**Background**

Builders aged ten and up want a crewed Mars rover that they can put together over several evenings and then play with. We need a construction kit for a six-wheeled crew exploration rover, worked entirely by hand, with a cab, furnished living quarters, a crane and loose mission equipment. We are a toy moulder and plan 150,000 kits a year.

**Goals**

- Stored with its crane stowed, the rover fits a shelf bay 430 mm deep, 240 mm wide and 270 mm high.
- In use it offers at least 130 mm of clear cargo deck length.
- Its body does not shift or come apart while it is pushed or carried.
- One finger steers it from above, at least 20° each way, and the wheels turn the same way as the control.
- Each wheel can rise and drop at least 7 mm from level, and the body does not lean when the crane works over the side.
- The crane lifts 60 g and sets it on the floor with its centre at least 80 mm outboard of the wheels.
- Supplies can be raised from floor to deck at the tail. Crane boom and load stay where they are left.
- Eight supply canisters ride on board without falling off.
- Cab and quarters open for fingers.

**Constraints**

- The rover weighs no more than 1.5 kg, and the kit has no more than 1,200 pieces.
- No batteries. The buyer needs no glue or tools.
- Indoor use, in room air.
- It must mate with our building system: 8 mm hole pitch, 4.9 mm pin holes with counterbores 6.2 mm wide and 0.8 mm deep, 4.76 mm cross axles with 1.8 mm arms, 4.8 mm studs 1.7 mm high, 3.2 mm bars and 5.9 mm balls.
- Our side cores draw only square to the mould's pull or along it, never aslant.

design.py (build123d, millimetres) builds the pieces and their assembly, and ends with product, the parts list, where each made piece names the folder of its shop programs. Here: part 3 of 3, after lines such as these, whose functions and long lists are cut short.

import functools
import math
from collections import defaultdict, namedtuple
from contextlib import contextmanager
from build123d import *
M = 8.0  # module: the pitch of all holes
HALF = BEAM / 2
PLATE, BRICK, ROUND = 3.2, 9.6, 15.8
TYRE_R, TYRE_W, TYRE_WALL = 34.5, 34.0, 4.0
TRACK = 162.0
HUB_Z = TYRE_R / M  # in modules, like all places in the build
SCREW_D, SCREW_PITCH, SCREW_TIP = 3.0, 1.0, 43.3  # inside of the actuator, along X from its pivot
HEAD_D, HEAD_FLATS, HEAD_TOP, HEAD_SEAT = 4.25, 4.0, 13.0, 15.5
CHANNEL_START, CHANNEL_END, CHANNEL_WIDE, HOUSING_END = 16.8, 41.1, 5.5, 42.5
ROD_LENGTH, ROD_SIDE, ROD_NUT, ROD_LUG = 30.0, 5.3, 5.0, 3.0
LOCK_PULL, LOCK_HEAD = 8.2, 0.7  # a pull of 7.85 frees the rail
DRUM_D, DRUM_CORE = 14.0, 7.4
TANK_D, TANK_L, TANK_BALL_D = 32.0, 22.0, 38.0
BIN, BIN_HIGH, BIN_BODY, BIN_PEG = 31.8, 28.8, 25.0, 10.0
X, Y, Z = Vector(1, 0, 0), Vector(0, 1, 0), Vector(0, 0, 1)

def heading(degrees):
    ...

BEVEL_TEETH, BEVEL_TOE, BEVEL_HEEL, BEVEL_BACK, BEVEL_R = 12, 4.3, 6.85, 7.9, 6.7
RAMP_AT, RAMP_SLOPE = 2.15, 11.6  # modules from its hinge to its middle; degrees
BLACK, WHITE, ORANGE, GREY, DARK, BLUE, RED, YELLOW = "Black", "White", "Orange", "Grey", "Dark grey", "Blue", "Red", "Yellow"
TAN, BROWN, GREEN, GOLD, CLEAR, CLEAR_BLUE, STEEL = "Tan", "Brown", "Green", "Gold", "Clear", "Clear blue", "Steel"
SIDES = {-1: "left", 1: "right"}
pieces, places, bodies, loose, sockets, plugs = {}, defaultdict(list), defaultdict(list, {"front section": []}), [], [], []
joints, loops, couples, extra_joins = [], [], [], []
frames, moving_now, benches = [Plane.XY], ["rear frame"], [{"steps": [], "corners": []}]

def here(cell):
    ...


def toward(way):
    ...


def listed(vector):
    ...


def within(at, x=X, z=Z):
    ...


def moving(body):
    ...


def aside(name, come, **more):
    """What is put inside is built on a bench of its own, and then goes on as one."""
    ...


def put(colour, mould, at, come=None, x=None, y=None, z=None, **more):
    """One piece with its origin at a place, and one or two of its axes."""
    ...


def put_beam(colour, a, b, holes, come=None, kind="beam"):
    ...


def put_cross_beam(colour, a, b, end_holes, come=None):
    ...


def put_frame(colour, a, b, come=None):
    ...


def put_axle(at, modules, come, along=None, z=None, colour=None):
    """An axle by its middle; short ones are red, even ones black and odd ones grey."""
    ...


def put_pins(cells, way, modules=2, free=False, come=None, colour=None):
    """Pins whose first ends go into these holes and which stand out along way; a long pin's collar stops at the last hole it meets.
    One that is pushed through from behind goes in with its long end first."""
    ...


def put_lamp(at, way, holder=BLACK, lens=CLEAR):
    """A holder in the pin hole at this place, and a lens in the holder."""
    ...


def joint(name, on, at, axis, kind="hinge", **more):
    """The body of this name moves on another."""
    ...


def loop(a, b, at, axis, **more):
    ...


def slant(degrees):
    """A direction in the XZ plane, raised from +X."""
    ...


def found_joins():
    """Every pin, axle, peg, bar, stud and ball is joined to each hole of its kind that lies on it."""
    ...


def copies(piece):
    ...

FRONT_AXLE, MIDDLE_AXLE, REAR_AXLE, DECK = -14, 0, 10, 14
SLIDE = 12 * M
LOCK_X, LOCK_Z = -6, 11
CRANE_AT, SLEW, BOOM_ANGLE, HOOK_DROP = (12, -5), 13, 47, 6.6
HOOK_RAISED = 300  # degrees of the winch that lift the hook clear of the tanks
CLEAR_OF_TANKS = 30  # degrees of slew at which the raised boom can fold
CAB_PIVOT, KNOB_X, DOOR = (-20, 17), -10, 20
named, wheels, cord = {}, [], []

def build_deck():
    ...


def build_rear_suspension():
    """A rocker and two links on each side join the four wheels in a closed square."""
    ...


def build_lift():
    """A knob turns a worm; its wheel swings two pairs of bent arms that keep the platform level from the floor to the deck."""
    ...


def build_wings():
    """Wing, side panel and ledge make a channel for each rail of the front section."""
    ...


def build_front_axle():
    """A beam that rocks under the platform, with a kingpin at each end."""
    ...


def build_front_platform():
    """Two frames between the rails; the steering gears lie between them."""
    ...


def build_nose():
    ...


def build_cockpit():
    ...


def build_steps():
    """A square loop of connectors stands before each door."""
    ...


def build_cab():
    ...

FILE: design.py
def build_side_cylinder(s):
    at = lambda mm: (mm / M, (7 + (HALF + ROUND / 2) / M) * s, 16)
    with aside(SIDES[s] + " side cylinder", Y * s):
        put_axle(at(-34), 11, X)
        put(BLACK, "cylinder mount", at(-7 * M), -X, Y * s, z=X)
        put(BLACK, "valve brick", at(-7.5 * M), -X, Y * s, z=-X)
        put(BLACK, "nose cone", at(-7.5 * M - BRICK), -X, z=-X)
        for k in range(4):
            put(GREY, "round brick", at(-6.5 * M + (k + 1) * BRICK), X, z=-X)
        put(BLACK, "cylinder mount", at(-M), X, Y * s, z=X)
        put(GREY, "round plate", at(-M / 2), X, z=X)
        put(BLACK, "valve brick", at(-M / 2 + PLATE), X, Y * s, z=X)


def build_roof(s, hinge_block):
    """A shell, a flat panel, a rail and a tank hinge on the black bar."""
    name, j = SIDES[s] + " roof", 7 * s
    with moving(name), aside(name, X):
        put(ORANGE, "roof shell", (-4, j, 19), y=-Y * s, z=Z)
        put(BLACK, "pin tube 7", (-4, j, 19), -Z, X, z=Z)
        pivot, = put_pins([(-7, j, 19)], -X, 3, colour=BLACK)
        put_pins([(-1, j, 19)], X, 3, colour=BLACK)
        put_pins([(x, 4 * s, 21) for x in (-6, -2)], -Y * s)
        put(ORANGE, "roof panel", (-3.5, 2 * s, 21), -Y * s, X, Y)
        for x, y, z in ((-7, j, 20.5), (0, j, 20.5), (-8, 5 * s, 21.5)):
            put_axle((x, y, z), 2, Z, colour=BLACK)
        with aside(name + " rail", Z):
            put_axle((-3.5, j, 22), 6, X)
            for e in (-1, 1):
                put(BLACK, "sleeve", (-3.5 + e, j, 22), X * e, X)
                put(BLACK, "elbow", (-3.5 + 3.5 * e, j, 22), X * e, *((Z, -X * e) if e * s > 0 else (X * e, -Z)))
        with aside(name + " tank", Z):
            at = lambda mm: (mm / M, 5 * s, 24)
            put(WHITE, "tank post", (-8, 5 * s, 22), None, Z, z=X)
            put_axle((-3.5, 5 * s, 24), 11, X, colour=WHITE)
            put(WHITE, "tank cap", at(-7 * M - 0.1), X, z=-X)
            for k in (0.5, 1.5):
                put(WHITE, "tank drum", at(-7 * M + k * TANK_L), X, X, Y)
            put(WHITE, "front half ball", at(M), X, y=Z, z=-X)
            put(WHITE, "rear half ball", at(M), X, y=Z, z=X)
        if s < 0:
            lean = slant(157.5)
            put(BLACK, "connector 67", (-8, j, 22), Z, -lean, -slant(157.5 - 90))
            put(BLACK, "dish stalk", Vector(-8, j, 22) + lean * 1.5, lean, lean)
            put(GOLD, "dish", Vector(-8, j, 22) + lean * 2.2, lean, z=lean)
        else:
            put_axle((-8, j, 20.5), 2, Z, colour=BLACK)
            put(BLACK, "sleeve", (-8, j, 21.5), Z, Z)
            put(BLACK, "antenna", (-8, j, 22.5), Z, Z)
    joint(name, "front section", (-4, j, 19), -X * s, range=RANGE["roof"], holds_by=[pivot, hinge_block])

def build_quarters():
    put_pins([(-10, j, DECK) for j in (-4, 4)], Z)
    with aside("quarters", Z):
        put(BLACK, "front arch", (-10, 0, 15), None, Y, Z)
        put_pins([(-10, j, 15) for j in (-3, 3)], X, 3)
        put_pins([(-10, j, 15) for j in (-5, 5)] + [(-10, j, k) for j in (-6, 6) for k in (18, 19)], X)
        put_pins([(-11, j, k) for j in (-7, 7) for k in (15, 17)], X, 3)
        with aside("floor", X):
            put(DARK, "panel 3x11", (-4, 0, 15), None, X, Y)
            for s in SIDES:
                put_pins([(x, s, 15) for x in (-8, -4, 0)], Y * s)
                put_frame(DARK, (-9, 2 * s, 15), (1, 6 * s, 15), Y * s)
            for colour, mould, x, s in ((WHITE, "fridge", -7, 1), (BLUE, "bench", -5, 1), (WHITE, "table", -3, 1), (BLUE, "bench", -1, 1),
                                        (BLACK, "treadmill", -7, -1), (GREY, "shower", -3, -1), (WHITE, "toilet", -1, -1)):
                put_pins([(x, 2 * s, 15)], Z)
                put(colour, mould, (x, 2 * s, 16), Z, y=Y * s, z=Z)
        for s in SIDES:  # two links hang from the floor into the platform
            put(BLACK, "lock handle", (-8, 3 * s, DECK), [X * 1.05, -Z * 4], Z, z=X)
        for s in SIDES:
            put(ORANGE, "wall panel", (-4, 7 * s, 16.5), X, y=Z, z=Y * s)
            build_side_cylinder(s)
            build_roof(s, put(BLACK, "hinge block", (-9, 7 * s, 19), X, Y * s, Z))
            put(BLACK, "hinge block", (1, 7 * s, 19), X, Y * s, Z)
            put_pins([(1, j * s, k) for j, k in ((3, 15), (5, 15), (7, 15), (6, 18), (6, 19))], X)
            put_pins([(1, 7 * s, 17)], X, 3)
        put_pins([(1, 0, 15)], X)
        with aside("rear arch", X):
            put(BLACK, "rear arch", (2, 0, 15), None, Y, Z)
            for s in SIDES:
                put_axle((2, 7 * s, 19), 3, Z, colour=BLACK)
                put(BLACK, "bush", (2, 7 * s, 19), Z, Z)
            with aside("rear hoop", Z):
                put_axle((2, 0, 21), 13, Y, colour=BLACK)
                for s in SIDES:
                    put(BLACK, "elbow", (2, 7 * s, 21), Y * s, *((Z, -Y * s) if s > 0 else (Y * s, -Z)))
        for s in SIDES:
            put(WHITE, "spacer", (3, 7 * s, 17), X, z=X)
        put_pins([(2, j, 15) for j in (-6, -4, -2)] + [(2, j, k) for j in (-2, 2) for k in (16, 20)], X)
        with aside("porch", X):
            put_frame(BLACK, (3, -7, 15), (5, 1, 15))
            put_pins([(5, -7, 15)], Z)
            put(BLACK, "pin tube 2", (5, -7, 16.5), Z, Z)
        with aside("airlock", X):
            put_frame(ORANGE, (3, -2, 16), (3, 2, 22))
            put(WHITE, "panel 3x5", (3, 0, 19), X, Z, z=X)  # the airlock's door is one pinned panel
            for s in SIDES:
                put_pins([(3, s, 19)], Y * s, 3)
        put_pins([(-10, j, 20) for j in (-2, 2)], Z)
        with aside("roof bridge", Z):
            put_cross_beam(BLACK, (-10, -3, 21), (-10, 3, 21), X)
            put_pins([(-10, j, 21) for j in (-3, 3)], X)
            put_cross_beam(ORANGE, (-9, -3, 21), (-9, 3, 21), X)
        put_pins([(-10, j, 21) for j in (-1, 1)], -X, 3)
        for x in (-11, -12):
            put_beam(BLACK, (x, -3, 21), (x, 3, 21), -X)
        for s in SIDES:
            put_pins([(-10, j * s, k) for j, k in ((4, 20), (7, 16), (2, 15), (5, 19))], -X)
            put(BLACK, "bulkhead", (-11, 3 * s, 17), -X, y=Z, z=-X)
            put(WHITE, "shoulder panel", (-11, 7 * s, 17), -X, Y * s, Z)
            put(WHITE, "door post", (-11, 7 * s, 15), -X, -X, Z)
            put_pins([(-13, 7 * s, 15)], Z, 3, come=[-Z * 3.1, Y * s * 4], colour=WHITE)
            put(WHITE, "door stub", (-13, 7 * s, 15), [-Z * 1.1, Y * s * 4], heading(180 + DOOR * s), Z)
            put(WHITE, "door bar", (-13, 7 * s, 17), [Z * 1.1, Y * s * 6], heading(180 + DOOR * s), Z)
    for s in SIDES:  # they lock the links to the platform, in shear, so that the rover can be lifted by its quarters
        put_axle((-7.5, 3 * s, 13), 2, X)
    with moving("steering"):
        put_axle((KNOB_X, 0, 18.5), 10, Z)
        put(RED, "bush", (KNOB_X, 0, 22), Z, Z)
        put(BLACK, "steering knob", (KNOB_X, 0, 23), Z, X, Y)


def build_front_section():
    with moving("front section"):
        with aside("front section", -X):
            build_front_platform()
            build_front_axle()
            build_nose()
            build_cockpit()
            build_quarters()
            build_cab()
            build_steps()
        for s in SIDES:  # these meet the ledges when it is pulled long
            put_pins([(7, 5 * s, 11)], -Z)
            put(BLACK, "spacer", (7, 5 * s, 10), -Z, z=Z)
    for s, side in SIDES.items():
        with moving(side + " lock"):
            put(BROWN, "stop axle 3", (LOCK_X, (7 + HALF / M) * s, LOCK_Z), Y * s, Y * s)
        joint(side + " lock", "rear frame", (LOCK_X, 6 * s, LOCK_Z), Y * s, "slide", range=[0, LOCK_PULL], holds_by=named[side + " lock"])
    joint("rear frame", "front section", (0, 0, 12), X, "slide", range=[0, SLIDE], after={side + " lock": LOCK_PULL for side in SIDES.values()})


def build_cargo_rack():
    """A cage for the canisters, open on top; they stand on the studs of its floor. It folds out from the right edge of the deck."""
    put_pins([(x, 8, DECK) for x in (5, 14)], Y)
    with aside("cargo rack", Y):
        with moving("cargo rack"):
            put(BLACK, "rack end", (4, 6, 18.5), None, Y, Z)
            for j, k in ((3, 22), (3, 21), (3, 19), (3, 18), (9, 19), (9, 17), (8, 22)):
                with aside(f"rack rod {j} {k}", X):
                    put_axle((9.5, j, k), 8, X)
                    for e in (-1, 1):
                        put(BLACK, "sleeve", (9.5 + 4 * e, j, k), X * e, X)
                        put(BLACK, "axle pin", (9.5 + 5 * e, j, k), X * e, -X * e)
            pinned = ((9, 15), (9, 21), (5, 15), (7, 15))
            pivot = put_pins([(4, j, k) for j, k in pinned], X)[0]
            put(BLACK, "rack beam", (9.5, 9, 21), X, X, Y)
            put(BLACK, "rack floor", (9.5, 5.5, 15), X, X, Y)
        lug, _ = (put(BLACK, "cross block", (x, 9, DECK), X, Z, z=Y) for x in (5, 14))
        with moving("cargo rack"):
            put_pins([(14, j, k) for j, k in pinned], X)
            put(BLACK, "rack end", (15, 6, 18.5), X, Y, Z)
    joint("cargo rack", "rear frame", (9.5, 9, 15), -X, range=RANGE["cargo rack"], holds_by=[pivot, lug])


def build_actuator(pivot, eye):
    """A knob on the pivot turns the screw through two mitre gears and an overload clutch; the nut pushes the rod out."""
    way = (eye - pivot).normalized()
    up = way.cross(Y)
    length = (eye - pivot).length * M
    knob = way.rotate(Axis.Y, 180 / BEVEL_TEETH)
    with aside("actuator", way):
        with moving("actuator"):
            yoke = put(GREY, "actuator yoke", pivot, None, way, Y)
        with aside("actuator core", up):
            with moving("actuator screw"):
                screw = put(STEEL, "actuator screw", pivot, None, way, z=Y)
                put(BLACK, "actuator clutch", pivot, -way, way, Y)
            with moving("actuator rod"):
                ram = put(DARK, "actuator rod", eye, way, way, z=Y)
        with moving("actuator"):
            cover = put(GREY, "actuator cover", pivot, up, way, Y)
        with moving("actuator screw"):
            driven = put(TAN, "bevel gear", pivot, -way, Y, z=-way)
        with moving("boom knob"):
            driver = put(TAN, "bevel gear", pivot, -way, knob, z=-Y)
            put(GREY, "bush", pivot, -way, Y, z=knob)
    with moving("boom knob"):
        put(BROWN, "stop axle 5", pivot - Y * 2, -Y, -Y, z=knob)
        put(BLACK, "gear 12", pivot + Y * 2.5, Y, knob, z=Y)
    with moving("actuator rod"):
        put_axle(eye, 3, Y, z=way, colour=TAN)
    extra_joins.append([cover, yoke, "weld"])
    ends = (CHANNEL_START + ROD_LENGTH, CHANNEL_END - ROD_LUG + ROD_LENGTH)
    joint("actuator", "slew", pivot, Y)
    joint("boom knob", "actuator", pivot, Y, range=[math.trunc((end - length) * 360 / SCREW_PITCH) for end in ends])
    joint("actuator screw", "actuator", pivot, way)
    joint("actuator rod", "actuator", eye, way, "slide")
    loop("actuator rod", "boom", eye, Y)
    couples.append({"follows": "actuator screw", "drive": "boom knob", "ratio": -1, "between": [driven, driver]})
    couples.append({"follows": "actuator rod", "drive": "actuator screw", "ratio": -SCREW_PITCH / 360, "between": [ram, screw]})
    for name, male, start, end in ((screw, True, HEAD_SEAT + SCREW_PITCH, SCREW_TIP), (ram, False, -ROD_LENGTH, ROD_NUT - ROD_LENGTH)):
        pieces[name.rpartition("-")[0]]["threads"] = [{"male": male, "d": SCREW_D, "pitch": SCREW_PITCH, "from": [start, 0, 0], "to": [end, 0, 0]}]


def build_booms():
    """Along X from the boom's foot."""
    with moving("boom"):
        put_pins([(0, 1, 0)], -Y, 3)
        put_beam(ORANGE, (0, 1, 0), (10, 1, 0), Y)
        put_pins([(k, 1, 0) for k in (8, 10)], -Y, 3)
        link = put(BLACK, "curved beam", (10, 0, 0), -Y, -X, Z)
        put_beam(ORANGE, (0, -1, 0), (10, -1, 0), -Y)
    jib, rise = Vector(0.8, 0, -0.6), Vector(0.6, 0, 0.8)
    tip = Vector(18, 0, 1) + jib * 5
    with moving("outer boom"):
        pivot, = put_pins([(8, 1, 1)], -Y, 3)
        put_beam(ORANGE, (8, 1, 1), (18, 1, 1), Y)
        put_pins([(k, 1, 1) for k in (17, 18)], -Y, 3)
        put(GREY, "jib", tip, -Y, jib, rise)
        near = put_beam(ORANGE, (8, -1, 1), (18, -1, 1), -Y)
        for k in (15, 16):
            put_lamp((k, 1, 1), Y)
        put_pins([tip - jib * k for k in (1, 2)], -Y, colour=RED)
        put(BLACK, "cord guide", tip - Y, -Y, jib, rise)
    with moving("winch drum"):
        drum = put(GREY, "winch drum", (13, 0, 1), Z, Y)
        put_axle((13, -0.5, 1), 4, -Y)
        wheel = put(GREY, "gear 8", (13, -2, 1), -Y, X, z=Y)
    with moving("winch"):
        drag = put(DARK, "long axle pin", (12, -1.5, 1), -Y, -Y, z=slant(22.5))
        pinion = put(GREY, "gear 8", (12, -2, 1), -Y, slant(22.5), z=Y)
        put(GREY, "sleeve", (12, -3.5, 1), -Y, -Y, z=slant(22.5))
    joint("boom", "slew", (0, 0, 0), -Y)
    joint("outer boom", "boom", (8, 0, 1), -Y, range=RANGE["outer boom"], holds_by=[pivot, link], after={"slew": CLEAR_OF_TANKS})
    joint("winch", "outer boom", (12, 0, 1), Y, holds_by=[drag, near])
    joint("winch drum", "outer boom", (13, 0, 1), Y)
    couples.append({"follows": "winch drum", "drive": "winch", "ratio": -1, "between": [wheel, pinion]})
    couples.append({"follows": "hook", "drive": "winch drum", "ratio": math.radians(DRUM_CORE / 2 + 0.3), "drum": drum})
    for at, way in (((13, 0, 1.5), X), ((17.7, 0, 1.62), X), (tip - jib * 4.4 + rise * 0.56, jib), (tip - jib * 0.6 - Y * 0.8 + rise * 0.6, jib)):
        cord.append(["outer boom", listed(here(at)), listed(toward(way))])
    return here(tip - Y) / M


def build_crane():
    """The tower is pinned to the ears of the turntable's ring; two axles lock the ears of its base into the deck. It is slewed by hand."""
    with within((*CRANE_AT, 0), heading(SLEW)):
        with moving("slew"), aside("crane", Z):
            put(BLACK, "l beam 3x5", (-2, 1, 16), None, X, Z)
            put_pins([(-1, 1, 16), (1, 1, 16), (-2, 1, 17), (-2, 1, 18)], -Y, 3)
            with aside("turntable", -Y):
                with moving("rear frame"):
                    base = put(BLACK, "turntable base", (0, 0, DECK), None, heading(-SLEW), z=Z)
                ring = put(BLACK, "turntable", (0, 0, DECK), Z, X, Y)
            put_beam(DARK, (-2, 0, 16), (-2, 0, 20), -Y)
            put(BLACK, "l beam 3x5", (-2, -1, 16), -Y, X, Z)
            for u in (-2, 2):
                put_axle((u, 0, 16), 4, Y)
            for s in SIDES:
                put(GREY, "triangle", (0, 1.75 * s, 16), Y * s, X, Z)
            foot = Vector(-2, 0, 20)
            build_actuator(Vector(0, 0, 18), foot + slant(BOOM_ANGLE) * 7)
            with within(foot, slant(BOOM_ANGLE), slant(BOOM_ANGLE + 90)):
                tip = build_booms()
        joint("slew", "rear frame", (0, 0, DECK), Z, holds_by=[ring, base], after={"winch": HOOK_RAISED})
    extra_joins.append([ring, base, "snap"])
    x, y = CRANE_AT
    with aside("front crane axle", -Y):
        put(BROWN, "stop axle 5", (x - 1, y - 3 - HALF / M, DECK), None, -Y)
        put(GREY, "bush", (x - 1, y - 3, DECK), Y, -Y)
    put_axle((x + 1, y - 1, DECK), 5, -Y)
    put(GREY, "sleeve", (x + 1, y - 3.5, DECK), -Y, -Y)
    with moving("hook"):
        named["hook"] = put(GREY, "hook", tip - Z * HOOK_DROP, X, heading(SLEW), Z)
    named["hook point"] = listed(here(tip - Z * (HOOK_DROP + 2.4)))
    cord.extend([["outer boom", listed(here(tip)), [0, 0, -1]], ["hook", listed(here(tip - Z * HOOK_DROP)), [0, 0, -1]]])
    joint("hook", "outer boom", tip, -Z, "cord", range=RANGE["hook"])


def build_wheels():
    for axle_name, x in (("front", FRONT_AXLE), ("middle", MIDDLE_AXLE), ("rear", REAR_AXLE)):
        for s, side in SIDES.items():
            name, out = f"{axle_name} {side} wheel", Y * s
            at = lambda mm: (x, (TRACK / 2 + mm) * s / M, HUB_Z)
            face = TYRE_W / 2 - 1.5
            with moving(name):
                with aside(name, out):
                    rim = put(BLACK, "rim", at(0), None, X, z=out)
                    tyre = put(GREY, "tyre", at(0), out, X, z=out)
                    put(GREY, "wheel cover", at(face), out, X, z=out)
                    put(DARK, "stop axle 6", at(face + 4.4), out, out)
                put(GREY, "bush", (x, 7 * s, HUB_Z), [-out * 0.95, -Z * 3], Y)
            extra_joins.append([tyre, rim, "press"])  # the soft tyre is stretched over its rim by hand
            joint(name, side + " knuckle" if axle_name == "front" else f"{axle_name} axle {side} carrier", at(0), Y)
            wheels.append([name, tyre])


# ---------------------------------------------------------------- the loose equipment, and where it stands: x, y in mm, and its turn
CANISTERS = [(RED, 196, -74, 150), (BLUE, 172, -115, -65), (RED, 114, -118, 150), (RED, 134, -172, 190),
             (BLUE, 56, -151, -65), (WHITE, 107, -167, 140), (WHITE, 64, -180, 170), (RED, 35, -219, 190)]
BINS = [(GREY, ORANGE, -258, -14, -4), (GREEN, WHITE, -237, -53, 102)]
BEACONS = [(-294, 17, 45), (-192, 213, 45), (-121, 156, 45)]
COMPANION, TOOL_CAGE, FUEL_CELL = (-193, 123, -70), (-91, 282, -6), (-12, -175, -15)
IN_THE_WAY, CLEARED = "canister 1", 45


def up(mm):
    return Vector(0, 0, mm / M)


def build_canister(colour):
    put(BLACK, "round plate", up(0), None, X, Y)
    for k in range(2):
        put(colour, "round brick", up(PLATE + k * BRICK), Z, X, Y)
    put(BLACK, "valve brick", up(PLATE + 2 * BRICK), Z, X, Y)
    put(RED, "valve", up(PLATE + 2.5 * BRICK) + X * (ROUND / 2 / M), X, z=X)
    put(BLACK, "eye tile", up(PLATE + 3 * BRICK), Z, X, Y)


def build_bin(lid, load):
    top = 2 * PLATE + BIN_HIGH
    put(BLACK, "bin plate", up(0), None, X, Y)
    put(DARK, "bin plate", up(PLATE), Z, X, Y)
    put_axle(up(12.2), 3, Z)
    for k in (0.5, 1.5):
        put(load, "small wheel", up(2 * PLATE + k * M), Z, X, Y)
    for colour, mould, way in ((DARK, "bin wall", X), (DARK, "bin wall", -X), (CLEAR, "bin window", Y), (CLEAR, "bin window", -Y)):
        put(colour, mould, up(2 * PLATE + BIN_HIGH / 2) + way * (BIN_PEG / M), Z, Z, z=way)
    put(GREY, "bin plate", up(top), Z, X, Y)
    put(BLACK, "bin top", up(top + PLATE), Z, X, Y)
    put_axle(up(top + 3.2), 2, Z)
    put(lid, "bin lid", up(top + 2 * PLATE), Z, X, Y)
    put(BLACK, "eye tile", up(top + 2 * PLATE + 2), Z, X, Y)


def build_beacon():
    put(BLACK, "small dish", up(3), None, z=-Z)
    put(BLACK, "beacon mast", up(0.6), Z, Z)
    for mm in (6.8, 34.2):
        put(GREY, "collar", up(mm), Z, z=Z)
    with aside(f"lantern {len(places['Black beacon mast'])}", Z):
        put(BLACK, "lantern", up(35.8), None, Z, Y)
        put(CLEAR, "lantern glass", up(42.8), X, z=Z)


def build_companion():
    """A small six-wheeled rover with a hammer, a wrench and a dish; +X is its nose. With these three folded back level it drives into the cage."""
    hub = 7.1 / M
    put(BLACK, "t beam", (0, 0, hub), None, X, Z)
    for x in (-2, 0, 2):
        put_pins([(x, 1, hub)], -Y, 3, free=True)
        for s in SIDES:
            put(BLACK, "pin wheel", (x, 2 * s, hub), Y * s, X, z=Y * s)
    back, lean = hub + 2, slant(135)
    put_pins([(0, 1, back)], -Y, 3)
    put_beam(ORANGE, (-2, 1, back), (2, 1, back), Y)
    put_pins([(x, 1, back) for x in (-2, -1, 1)], -Y, 3)
    for x in (-1, 1):
        put(GREY, "spacer", (x, 0, back), -Y, z=Y)
    put(BLACK, "end connector", (-2, 0, back), -Y, -lean, z=Y)
    put_beam(ORANGE, (-2, -1, back), (2, -1, back), -Y)
    put(BLACK, "dish stalk", Vector(-2, 0, back) + lean * 1.5, lean, lean)
    put(GOLD, "small dish", Vector(-2, 0, back) + lean * 2.4, lean, z=lean)
    for s, tool, way, reach in ((-1, "hammer", slant(42), 2), (1, "wrench", slant(-15), 3)):
        shoulder = Vector(2, 2 * s, back)
        put_pins([(2, s, back)], Y * s)
        with aside("companion " + tool, Y * s):
            put(BLACK, "end connector", shoulder, None, -way, z=Y)
            put_axle(shoulder + way * (0.5 + reach / 2), reach, way, z=Y, colour=BLACK)
            if reach > 2:
                put(BLACK, "bush", shoulder + way * 2, way, way, z=Y)
            put(GREY, "sleeve", shoulder + way * (reach + 0.5), way, way, z=Y)
            put(GREY, tool, shoulder + way * (reach + 1.5), way, way, z=Y)


def build_tool_cage():
    """The companion's cage: two hoops beside a floor that stands on four pins, with a ramp at its -X end and a gate at the other."""
    base = (1.5 * M - 0.15) / M
    top, hoops, gate = base + 5, (-3, 1), Vector(2, 0, base + 3)
    put(BLACK, "cage base", (-0.5, 0, base), None, X, Y)
    put_pins([(x, j, base) for x in (-4, 4) for j in (-2, 2)], -Z, colour=BLUE)
    for s in SIDES:
        put_pins([(x, 2 * s, base) for x in (-5, *hoops)], Y * s)

    def posts(s):
        for x, colour, way in zip(hoops, (BLACK, GREY), (-X, X)):
            with aside(f"{SIDES[s]} cage post {x}", Y * s):
                put(BLACK, "end connector", (x, 3 * s, base), None, -Z, z=Y)
                put_axle((x, 3 * s, base + 2.5), 4, Z)
                put(colour, "post clip", (x, 3 * s, base + 2), Z, way, Z)
                put(colour, "bush", (x, 3 * s, base + 3), Z, Z)
                put(BLACK, "elbow", (x, 3 * s, top), Z, *((Z, -Y * s) if s > 0 else (Y * s, -Z)))

    posts(1)
    with aside("cage top", -Y):
        put(BLACK, "ridge beam", (-1, 1, top), None, X, Z)
        put_pins([(x, 1, top) for x in (-2, 0)], -Y, 3)
        put(GREY, "lifting handle", (-1, 0, top), -Y, X, Z)
        for x in hoops:
            put_axle((x, 0, top), 5, -Y)
            put(RED, "bush", (x, 0, top), -Y, Y)
        put(BLACK, "ridge beam", (-1, -1, top), -Y, X, Z)
    with aside("cage gate", -Y):
        put_frame(GREY, gate - Y * 2 - Z, gate + Y * 2 + Z)
        for s in SIDES:
            put_pins([gate + Y * 2 * s], Y * s)
    posts(-1)
    put_lamp(gate + Y + Z, Z, DARK, None)
    put(DARK, "drill", gate + Y + Z + up(HALF + PLATE), Z, Z, X)
    hinge, down = Vector(-5, 0, base), slant(180 + RAMP_SLOPE)
    put_beam(DARK, hinge + Y * 3, hinge + Y * 3 + down * 3, Y)
    put_pins([hinge + Y * 3 + down * k for k in (2, 3)], -Y)
    put(DARK, "cage ramp", hinge + down * RAMP_AT, -Y, down, -Y)
    put_pins([hinge - Y * 2 + down * k for k in (2, 3)], -Y)
    put_beam(DARK, hinge - Y * 3, hinge - Y * 3 + down * 3, -Y)


def build_fuel_cell():
    """Two panels between end frames, under a pair of orange beams with a lifting handle."""
    low, top = HALF / M, HALF / M + 3
    put(DARK, "cell end", (4, 0, low), None, Y, Z)
    for s in SIDES:
        put(BLACK, "axle pin", (3.5, 2 * s, low), -X, X)
        put(DARK, "cell panel", (0, 2 * s, low + 1), -X, y=Z, z=Y * s)
        put(BLACK, "long axle pin", (-3.5, 2 * s, low), -X, -X)
    put(DARK, "cell end", (-4, 0, low), -X, Y, Z)
    put(BLACK, "bush", (-5, 2, low), -X, X)
    put(RED, "half bush", (-4.75, -2, low), -X, X)
    put(GREY, "nozzle", (-5, -2, low), -X, -X)
    put(BROWN, "axle pin", (-4.5, 0, low + 2), -X, -X)
    put(BLACK, "hose reel", (-5, 0, low + 2), -X, X)
    put_lamp((-2, -2, low + 2), -Y, DARK, None)
    for x in (-4, 4):
        for s in SIDES:
            put_axle((x, 2 * s, low + 1.5), 2, Z)
    with aside("fuel cell top", Z):
        put_beam(ORANGE, (-4, 1, top), (4, 1, top), Y)
        put_pins([(x, 1, top) for x in (-3, -1, 1, 3)], -Y, 3)
        put(GREY, "lifting handle", (0, 0, top), -Y, X, Z)
        for x in (-3, 3):
            put(GREY, "spacer", (x, 0, top), -Y, z=Y)
        put_beam(ORANGE, (-4, -1, top), (4, -1, top), -Y)
        for s in SIDES:
            put_pins([(x, s, top) for x in (-4, 0, 4)], Y * s)
            for x in (-4, 4):
                put(BLACK, "end connector", (x, 2 * s, top), Y * s, Z, z=Y)
            with aside(SIDES[s] + " cell pipe", Y * s):
                put(BLACK, "straight connector", (0, 2 * s, top), None, X, z=Y)
                for e in (-1, 1):
                    put_axle((1.5 * e, 2 * s, top), 2, X * e, colour=BLACK)
                    put(BLACK, "bush", (2 * e, 2 * s, top), X * e, X)


def build_equipment():
    items = [(f"canister {k + 1}", c[1:], functools.partial(build_canister, c[0])) for k, c in enumerate(CANISTERS)]
    items += [(f"bin {k + 1}", b[2:], functools.partial(build_bin, *b[:2])) for k, b in enumerate(BINS)]
    items += [(f"beacon {k + 1}", b, build_beacon) for k, b in enumerate(BEACONS)]
    items += [("companion", COMPANION, build_companion), ("tool cage", TOOL_CAGE, build_tool_cage), ("fuel cell", FUEL_CELL, build_fuel_cell)]
    for name, (x, y, turn), build in items:
        with moving(name if name == IN_THE_WAY else "loose"), within((x / M, y / M, 0), heading(turn)), aside(name, Z):
            build()
        if name == IN_THE_WAY:
            joint(name, "front section", (x / M, y / M, 0), -Y, "slide", range=[0, CLEARED], loose=True)


# Degrees from stop to stop; for the hook, the mm that its cord allows.
RANGE = {"middle axle": [-12, 12], "front axle": [-8.5, 8.5], "steering": [-95, 95], "lift": [-12.5, 121], "cab": [-1, 138], "roof": [-1, 95],
         "cargo rack": [0, 105], "outer boom": [0, 173], "hook": [-40, 170]}


def build_rover():
    build_deck()
    build_rear_suspension()
    build_lift()
    build_wings()
    build_front_section()
    build_cargo_rack()
    build_crane()
    build_wheels()
    build_equipment()


if __name__ == "__main__":
    build_rover()
    assembly = Compound(children=[
        *copies("Black actuator clutch"),  # Black actuator clutch
        *copies("Black antenna"),  # Black antenna
        *copies("Black axle 10"),  # Black axle 10
        *copies("Black axle 13"),  # Black axle 13
        *copies("Black axle 2"),  # Black axle 2
        *copies("Black axle 3"),  # Black axle 3
        *copies("Black axle 4"),  # Black axle 4
        *copies("Black axle 5"),  # Black axle 5
        *copies("Black axle 6"),  # Black axle 6
        *copies("Black axle 8"),  # Black axle 8
        *copies("Black axle hanger"),  # Black axle hanger
        *copies("Black axle pin"),  # Black axle pin
        *copies("Black ball pin"),  # Black ball pin
        *copies("Black bay panel"),  # Black bay panel
        *copies("Black beacon mast"),  # Black beacon mast
        *copies("Black beam 13"),  # Black beam 13
        *copies("Black beam 2"),  # Black beam 2
        *copies("Black beam 5"),  # Black beam 5
        *copies("Black beam 6"),  # Black beam 6
        *copies("Black beam 7"),  # Black beam 7
        *copies("Black beam 9"),  # Black beam 9
        *copies("Black bin plate"),  # Black bin plate
        *copies("Black bin top"),  # Black bin top
        *copies("Black bulkhead"),  # Black bulkhead
        *copies("Black bush"),  # Black bush
        *copies("Black cage base"),  # Black cage base
        *copies("Black connector 67"),  # Black connector 67
        *copies("Black cord guide"),  # Black cord guide
        *copies("Black cross beam 11"),  # Black cross beam 11
        *copies("Black cross beam 13"),  # Black cross beam 13
        *copies("Black cross beam 15"),  # Black cross beam 15
        *copies("Black cross beam 7"),  # Black cross beam 7
        *copies("Black cross beam 9"),  # Black cross beam 9
        *copies("Black cross block"),  # Black cross block
        *copies("Black curved beam"),  # Black curved beam
        *copies("Black cylinder mount"),  # Black cylinder mount
        *copies("Black dish stalk"),  # Black dish stalk
        *copies("Black elbow"),  # Black elbow
        *copies("Black end connector"),  # Black end connector
        *copies("Black eye tile"),  # Black eye tile
        *copies("Black frame 3x7"),  # Black frame 3x7
        *copies("Black frame 3x9"),  # Black frame 3x9
        *copies("Black frame 5x7"),  # Black frame 5x7
        *copies("Black frame 5x9"),  # Black frame 5x9
        *copies("Black frame 7x11"),  # Black frame 7x11
        *copies("Black frame 7x9"),  # Black frame 7x9
        *copies("Black frame 9x11"),  # Black frame 9x11
        *copies("Black front arch"),  # Black front arch
        *copies("Black gear 12"),  # Black gear 12
        *copies("Black gearbox cover"),  # Black gearbox cover
        *copies("Black hinge block"),  # Black hinge block
        *copies("Black hose reel"),  # Black hose reel
        *copies("Black l beam 3x5"),  # Black l beam 3x5
        *copies("Black lamp holder"),  # Black lamp holder
        *copies("Black lantern"),  # Black lantern
        *copies("Black ledge"),  # Black ledge
        *copies("Black lift bearing"),  # Black lift bearing
        *copies("Black lift toe"),  # Black lift toe
        *copies("Black lock handle"),  # Black lock handle
        *copies("Black long axle pin"),  # Black long axle pin
        *copies("Black long pin"),  # Black long pin
        *copies("Black nose block"),  # Black nose block
        *copies("Black nose cone"),  # Black nose cone
        *copies("Black nose frame"),  # Black nose frame
        *copies("Black panel 3x5"),  # Black panel 3x5
        *copies("Black panel 5x9"),  # Black panel 5x9
        *copies("Black pin"),  # Black pin
        *copies("Black pin tube 2"),  # Black pin tube 2
        *copies("Black pin tube 7"),  # Black pin tube 7
        *copies("Black pin wheel"),  # Black pin wheel
        *copies("Black post clip"),  # Black post clip
        *copies("Black rack beam"),  # Black rack beam
        *copies("Black rack end"),  # Black rack end
        *copies("Black rack floor"),  # Black rack floor
        *copies("Black rear arch"),  # Black rear arch
        *copies("Black ridge beam"),  # Black ridge beam
        *copies("Black rim"),  # Black rim
        *copies("Black round plate"),  # Black round plate
        *copies("Black side panel"),  # Black side panel
        *copies("Black sleeve"),  # Black sleeve
        *copies("Black small dish"),  # Black small dish
        *copies("Black spacer"),  # Black spacer
        *copies("Black steering knob"),  # Black steering knob
        *copies("Black steering rack"),  # Black steering rack
        *copies("Black steering wheel"),  # Black steering wheel
        *copies("Black straight connector"),  # Black straight connector
        *copies("Black t beam"),  # Black t beam
        *copies("Black treadmill"),  # Black treadmill
        *copies("Black turntable"),  # Black turntable
        *copies("Black turntable base"),  # Black turntable base
        *copies("Black valve brick"),  # Black valve brick
        *copies("Blue axle pin"),  # Blue axle pin
        *copies("Blue bench"),  # Blue bench
        *copies("Blue gear 12"),  # Blue gear 12
        *copies("Blue long pin"),  # Blue long pin
        *copies("Blue pin"),  # Blue pin
        *copies("Blue round brick"),  # Blue round brick
        *copies("Blue seat back"),  # Blue seat back
        *copies("Blue seat base"),  # Blue seat base
        *copies("Brown axle pin"),  # Brown axle pin
        *copies("Brown stop axle 3"),  # Brown stop axle 3
        *copies("Brown stop axle 5"),  # Brown stop axle 5
        *copies("Clear bin window"),  # Clear bin window
        *copies("Clear blue lamp holder"),  # Clear blue lamp holder
        *copies("Clear blue screen"),  # Clear blue screen
        *copies("Clear lantern glass"),  # Clear lantern glass
        *copies("Clear lens"),  # Clear lens
        *copies("Dark grey actuator rod"),  # Dark grey actuator rod
        *copies("Dark grey ball axle"),  # Dark grey ball axle
        *copies("Dark grey ball link"),  # Dark grey ball link
        *copies("Dark grey bay panel"),  # Dark grey bay panel
        *copies("Dark grey beam 11"),  # Dark grey beam 11
        *copies("Dark grey beam 4"),  # Dark grey beam 4
        *copies("Dark grey beam 5"),  # Dark grey beam 5
        *copies("Dark grey bin plate"),  # Dark grey bin plate
        *copies("Dark grey bin wall"),  # Dark grey bin wall
        *copies("Dark grey cage ramp"),  # Dark grey cage ramp
        *copies("Dark grey cell end"),  # Dark grey cell end
        *copies("Dark grey cell panel"),  # Dark grey cell panel
        *copies("Dark grey drill"),  # Dark grey drill
        *copies("Dark grey frame 5x11"),  # Dark grey frame 5x11
        *copies("Dark grey frame 5x7"),  # Dark grey frame 5x7
        *copies("Dark grey l beam 5x5"),  # Dark grey l beam 5x5
        *copies("Dark grey lamp holder"),  # Dark grey lamp holder
        *copies("Dark grey lift apron"),  # Dark grey lift apron
        *copies("Dark grey lift arm"),  # Dark grey lift arm
        *copies("Dark grey long axle pin"),  # Dark grey long axle pin
        *copies("Dark grey panel 3x11"),  # Dark grey panel 3x11
        *copies("Dark grey stop axle 6"),  # Dark grey stop axle 6
        *copies("Dark grey straight connector"),  # Dark grey straight connector
        *copies("Gold dish"),  # Gold dish
        *copies("Gold small dish"),  # Gold small dish
        *copies("Green bin lid"),  # Green bin lid
        *copies("Grey actuator cover"),  # Grey actuator cover
        *copies("Grey actuator yoke"),  # Grey actuator yoke
        *copies("Grey axle 11"),  # Grey axle 11
        *copies("Grey axle 3"),  # Grey axle 3
        *copies("Grey axle 5"),  # Grey axle 5
        *copies("Grey axle 7"),  # Grey axle 7
        *copies("Grey beam 3"),  # Grey beam 3
        *copies("Grey beam 9"),  # Grey beam 9
        *copies("Grey bin lid"),  # Grey bin lid
        *copies("Grey bin plate"),  # Grey bin plate
        *copies("Grey bush"),  # Grey bush
        *copies("Grey carrier cheek"),  # Grey carrier cheek
        *copies("Grey collar"),  # Grey collar
        *copies("Grey cross beam 15"),  # Grey cross beam 15
        *copies("Grey cross beam 7"),  # Grey cross beam 7
        *copies("Grey frame 3x5"),  # Grey frame 3x5
        *copies("Grey free pin"),  # Grey free pin
        *copies("Grey gear 8"),  # Grey gear 8
        *copies("Grey hammer"),  # Grey hammer
        *copies("Grey head lamp"),  # Grey head lamp
        *copies("Grey hook"),  # Grey hook
        *copies("Grey jib"),  # Grey jib
        *copies("Grey knuckle"),  # Grey knuckle
        *copies("Grey lifting handle"),  # Grey lifting handle
        *copies("Grey lock pin"),  # Grey lock pin
        *copies("Grey nozzle"),  # Grey nozzle
        *copies("Grey pin tube 5"),  # Grey pin tube 5
        *copies("Grey post clip"),  # Grey post clip
        *copies("Grey round brick"),  # Grey round brick
        *copies("Grey round plate"),  # Grey round plate
        *copies("Grey shower"),  # Grey shower
        *copies("Grey sleeve"),  # Grey sleeve
        *copies("Grey slide rail"),  # Grey slide rail
        *copies("Grey spacer"),  # Grey spacer
        *copies("Grey steering arm"),  # Grey steering arm
        *copies("Grey triangle"),  # Grey triangle
        *copies("Grey tyre"),  # Grey tyre
        *copies("Grey wheel carrier"),  # Grey wheel carrier
        *copies("Grey wheel cover"),  # Grey wheel cover
        *copies("Grey winch drum"),  # Grey winch drum
        *copies("Grey worm"),  # Grey worm
        *copies("Grey wrench"),  # Grey wrench
        *copies("Orange beam 11"),  # Orange beam 11
        *copies("Orange beam 5"),  # Orange beam 5
        *copies("Orange beam 9"),  # Orange beam 9
        *copies("Orange cross beam 7"),  # Orange cross beam 7
        *copies("Orange frame 5x7"),  # Orange frame 5x7
        *copies("Orange roof panel"),  # Orange roof panel
        *copies("Orange roof shell"),  # Orange roof shell
        *copies("Orange small wheel"),  # Orange small wheel
        *copies("Orange wall panel"),  # Orange wall panel
        *copies("Red axle 2"),  # Red axle 2
        *copies("Red ball pin"),  # Red ball pin
        *copies("Red bush"),  # Red bush
        *copies("Red half bush"),  # Red half bush
        *copies("Red pin"),  # Red pin
        *copies("Red round brick"),  # Red round brick
        *copies("Red valve"),  # Red valve
        *copies("Steel actuator screw"),  # Steel actuator screw
        *copies("Tan axle 3"),  # Tan axle 3
        *copies("Tan axle pin"),  # Tan axle pin
        *copies("Tan bevel gear"),  # Tan bevel gear
        *copies("Tan free axle pin"),  # Tan free axle pin
        *copies("Tan gear 20"),  # Tan gear 20
        *copies("Tan long free pin"),  # Tan long free pin
        *copies("White axle 11"),  # White axle 11
        *copies("White beam 2"),  # White beam 2
        *copies("White beam 9"),  # White beam 9
        *copies("White connector 22"),  # White connector 22
        *copies("White connector 45"),  # White connector 45
        *copies("White connector 90"),  # White connector 90
        *copies("White cross beam 7"),  # White cross beam 7
        *copies("White curved beam"),  # White curved beam
        *copies("White door bar"),  # White door bar
        *copies("White door post"),  # White door post
        *copies("White door stub"),  # White door stub
        *copies("White elbow"),  # White elbow
        *copies("White end connector"),  # White end connector
        *copies("White frame 5x7"),  # White frame 5x7
        *copies("White fridge"),  # White fridge
        *copies("White front half ball"),  # White front half ball
        *copies("White lamp holder"),  # White lamp holder
        *copies("White long pin"),  # White long pin
        *copies("White panel 3x5"),  # White panel 3x5
        *copies("White panel 5x11"),  # White panel 5x11
        *copies("White pin tube 5"),  # White pin tube 5
        *copies("White rear half ball"),  # White rear half ball
        *copies("White round brick"),  # White round brick
        *copies("White shoulder panel"),  # White shoulder panel
        *copies("White small wheel"),  # White small wheel
        *copies("White spacer"),  # White spacer
        *copies("White step block"),  # White step block
        *copies("White table"),  # White table
        *copies("White tank cap"),  # White tank cap
        *copies("White tank drum"),  # White tank drum
        *copies("White tank post"),  # White tank post
        *copies("White toilet"),  # White toilet
        *copies("White tooth"),  # White tooth
        *copies("White window bar"),  # White window bar
        *copies("White wing"),  # White wing
        *copies("Yellow axle 2"),  # Yellow axle 2
        *copies("Yellow axle 3"),  # Yellow axle 3
        *copies("Yellow lock handle"),  # Yellow lock handle
        *copies("Yellow round tile"),  # Yellow round tile
    ])
    product = {
        "name": "Six-wheeled Mars crew exploration rover, construction kit",
        "yearly": 150000,
        "pieces": pieces,
        "bodies": dict(bodies),
        "beside": loose,
        "joins": found_joins(),
        "joints": joints,
        "loops": loops,
        "couples": couples,
        "drives": [],  # every axis is worked by hand
        "rolls": {"along": [-1, 0, 0], "wheels": wheels},
        # The kit has no supply, motor, board or wire: its one line is the crane's cord.
        "cables": [{"d": 0.6, "finish": "black fabric", "through": cord}],
        "tools": [{"on": named["hook"], "at": named["hook point"], "payload_kg": 0.06}],  # the companion in its cage, with the outer boom on its stop
        "order": benches[0]["steps"],
        "show": [
            {"move": {"roll": 120, "steering": 80, "front axle": 0}, "seconds": 1},
            {"move": {"steering": 0, "middle axle": 8, "front axle": -6, "left lock": LOCK_PULL, "right lock": LOCK_PULL, IN_THE_WAY: CLEARED}, "seconds": 0.7},
            {"move": {"middle axle": 0, "front axle": 0, "rear frame": SLIDE, "lift knob": 2400}, "seconds": 1.2},
            {"move": {"boom knob": 1800, "outer boom": 12, "winch": HOOK_RAISED, "slew": 130}, "seconds": 1.2},
            {"move": {"boom knob": -900, "outer boom": 0, "winch": -600}, "seconds": 1},
            {"move": {"left roof": 80, "right roof": 80, "cab": 60, "cargo rack": 80}, "seconds": 1.1},
        ],
        "spec": {"grams": 1280},
    }
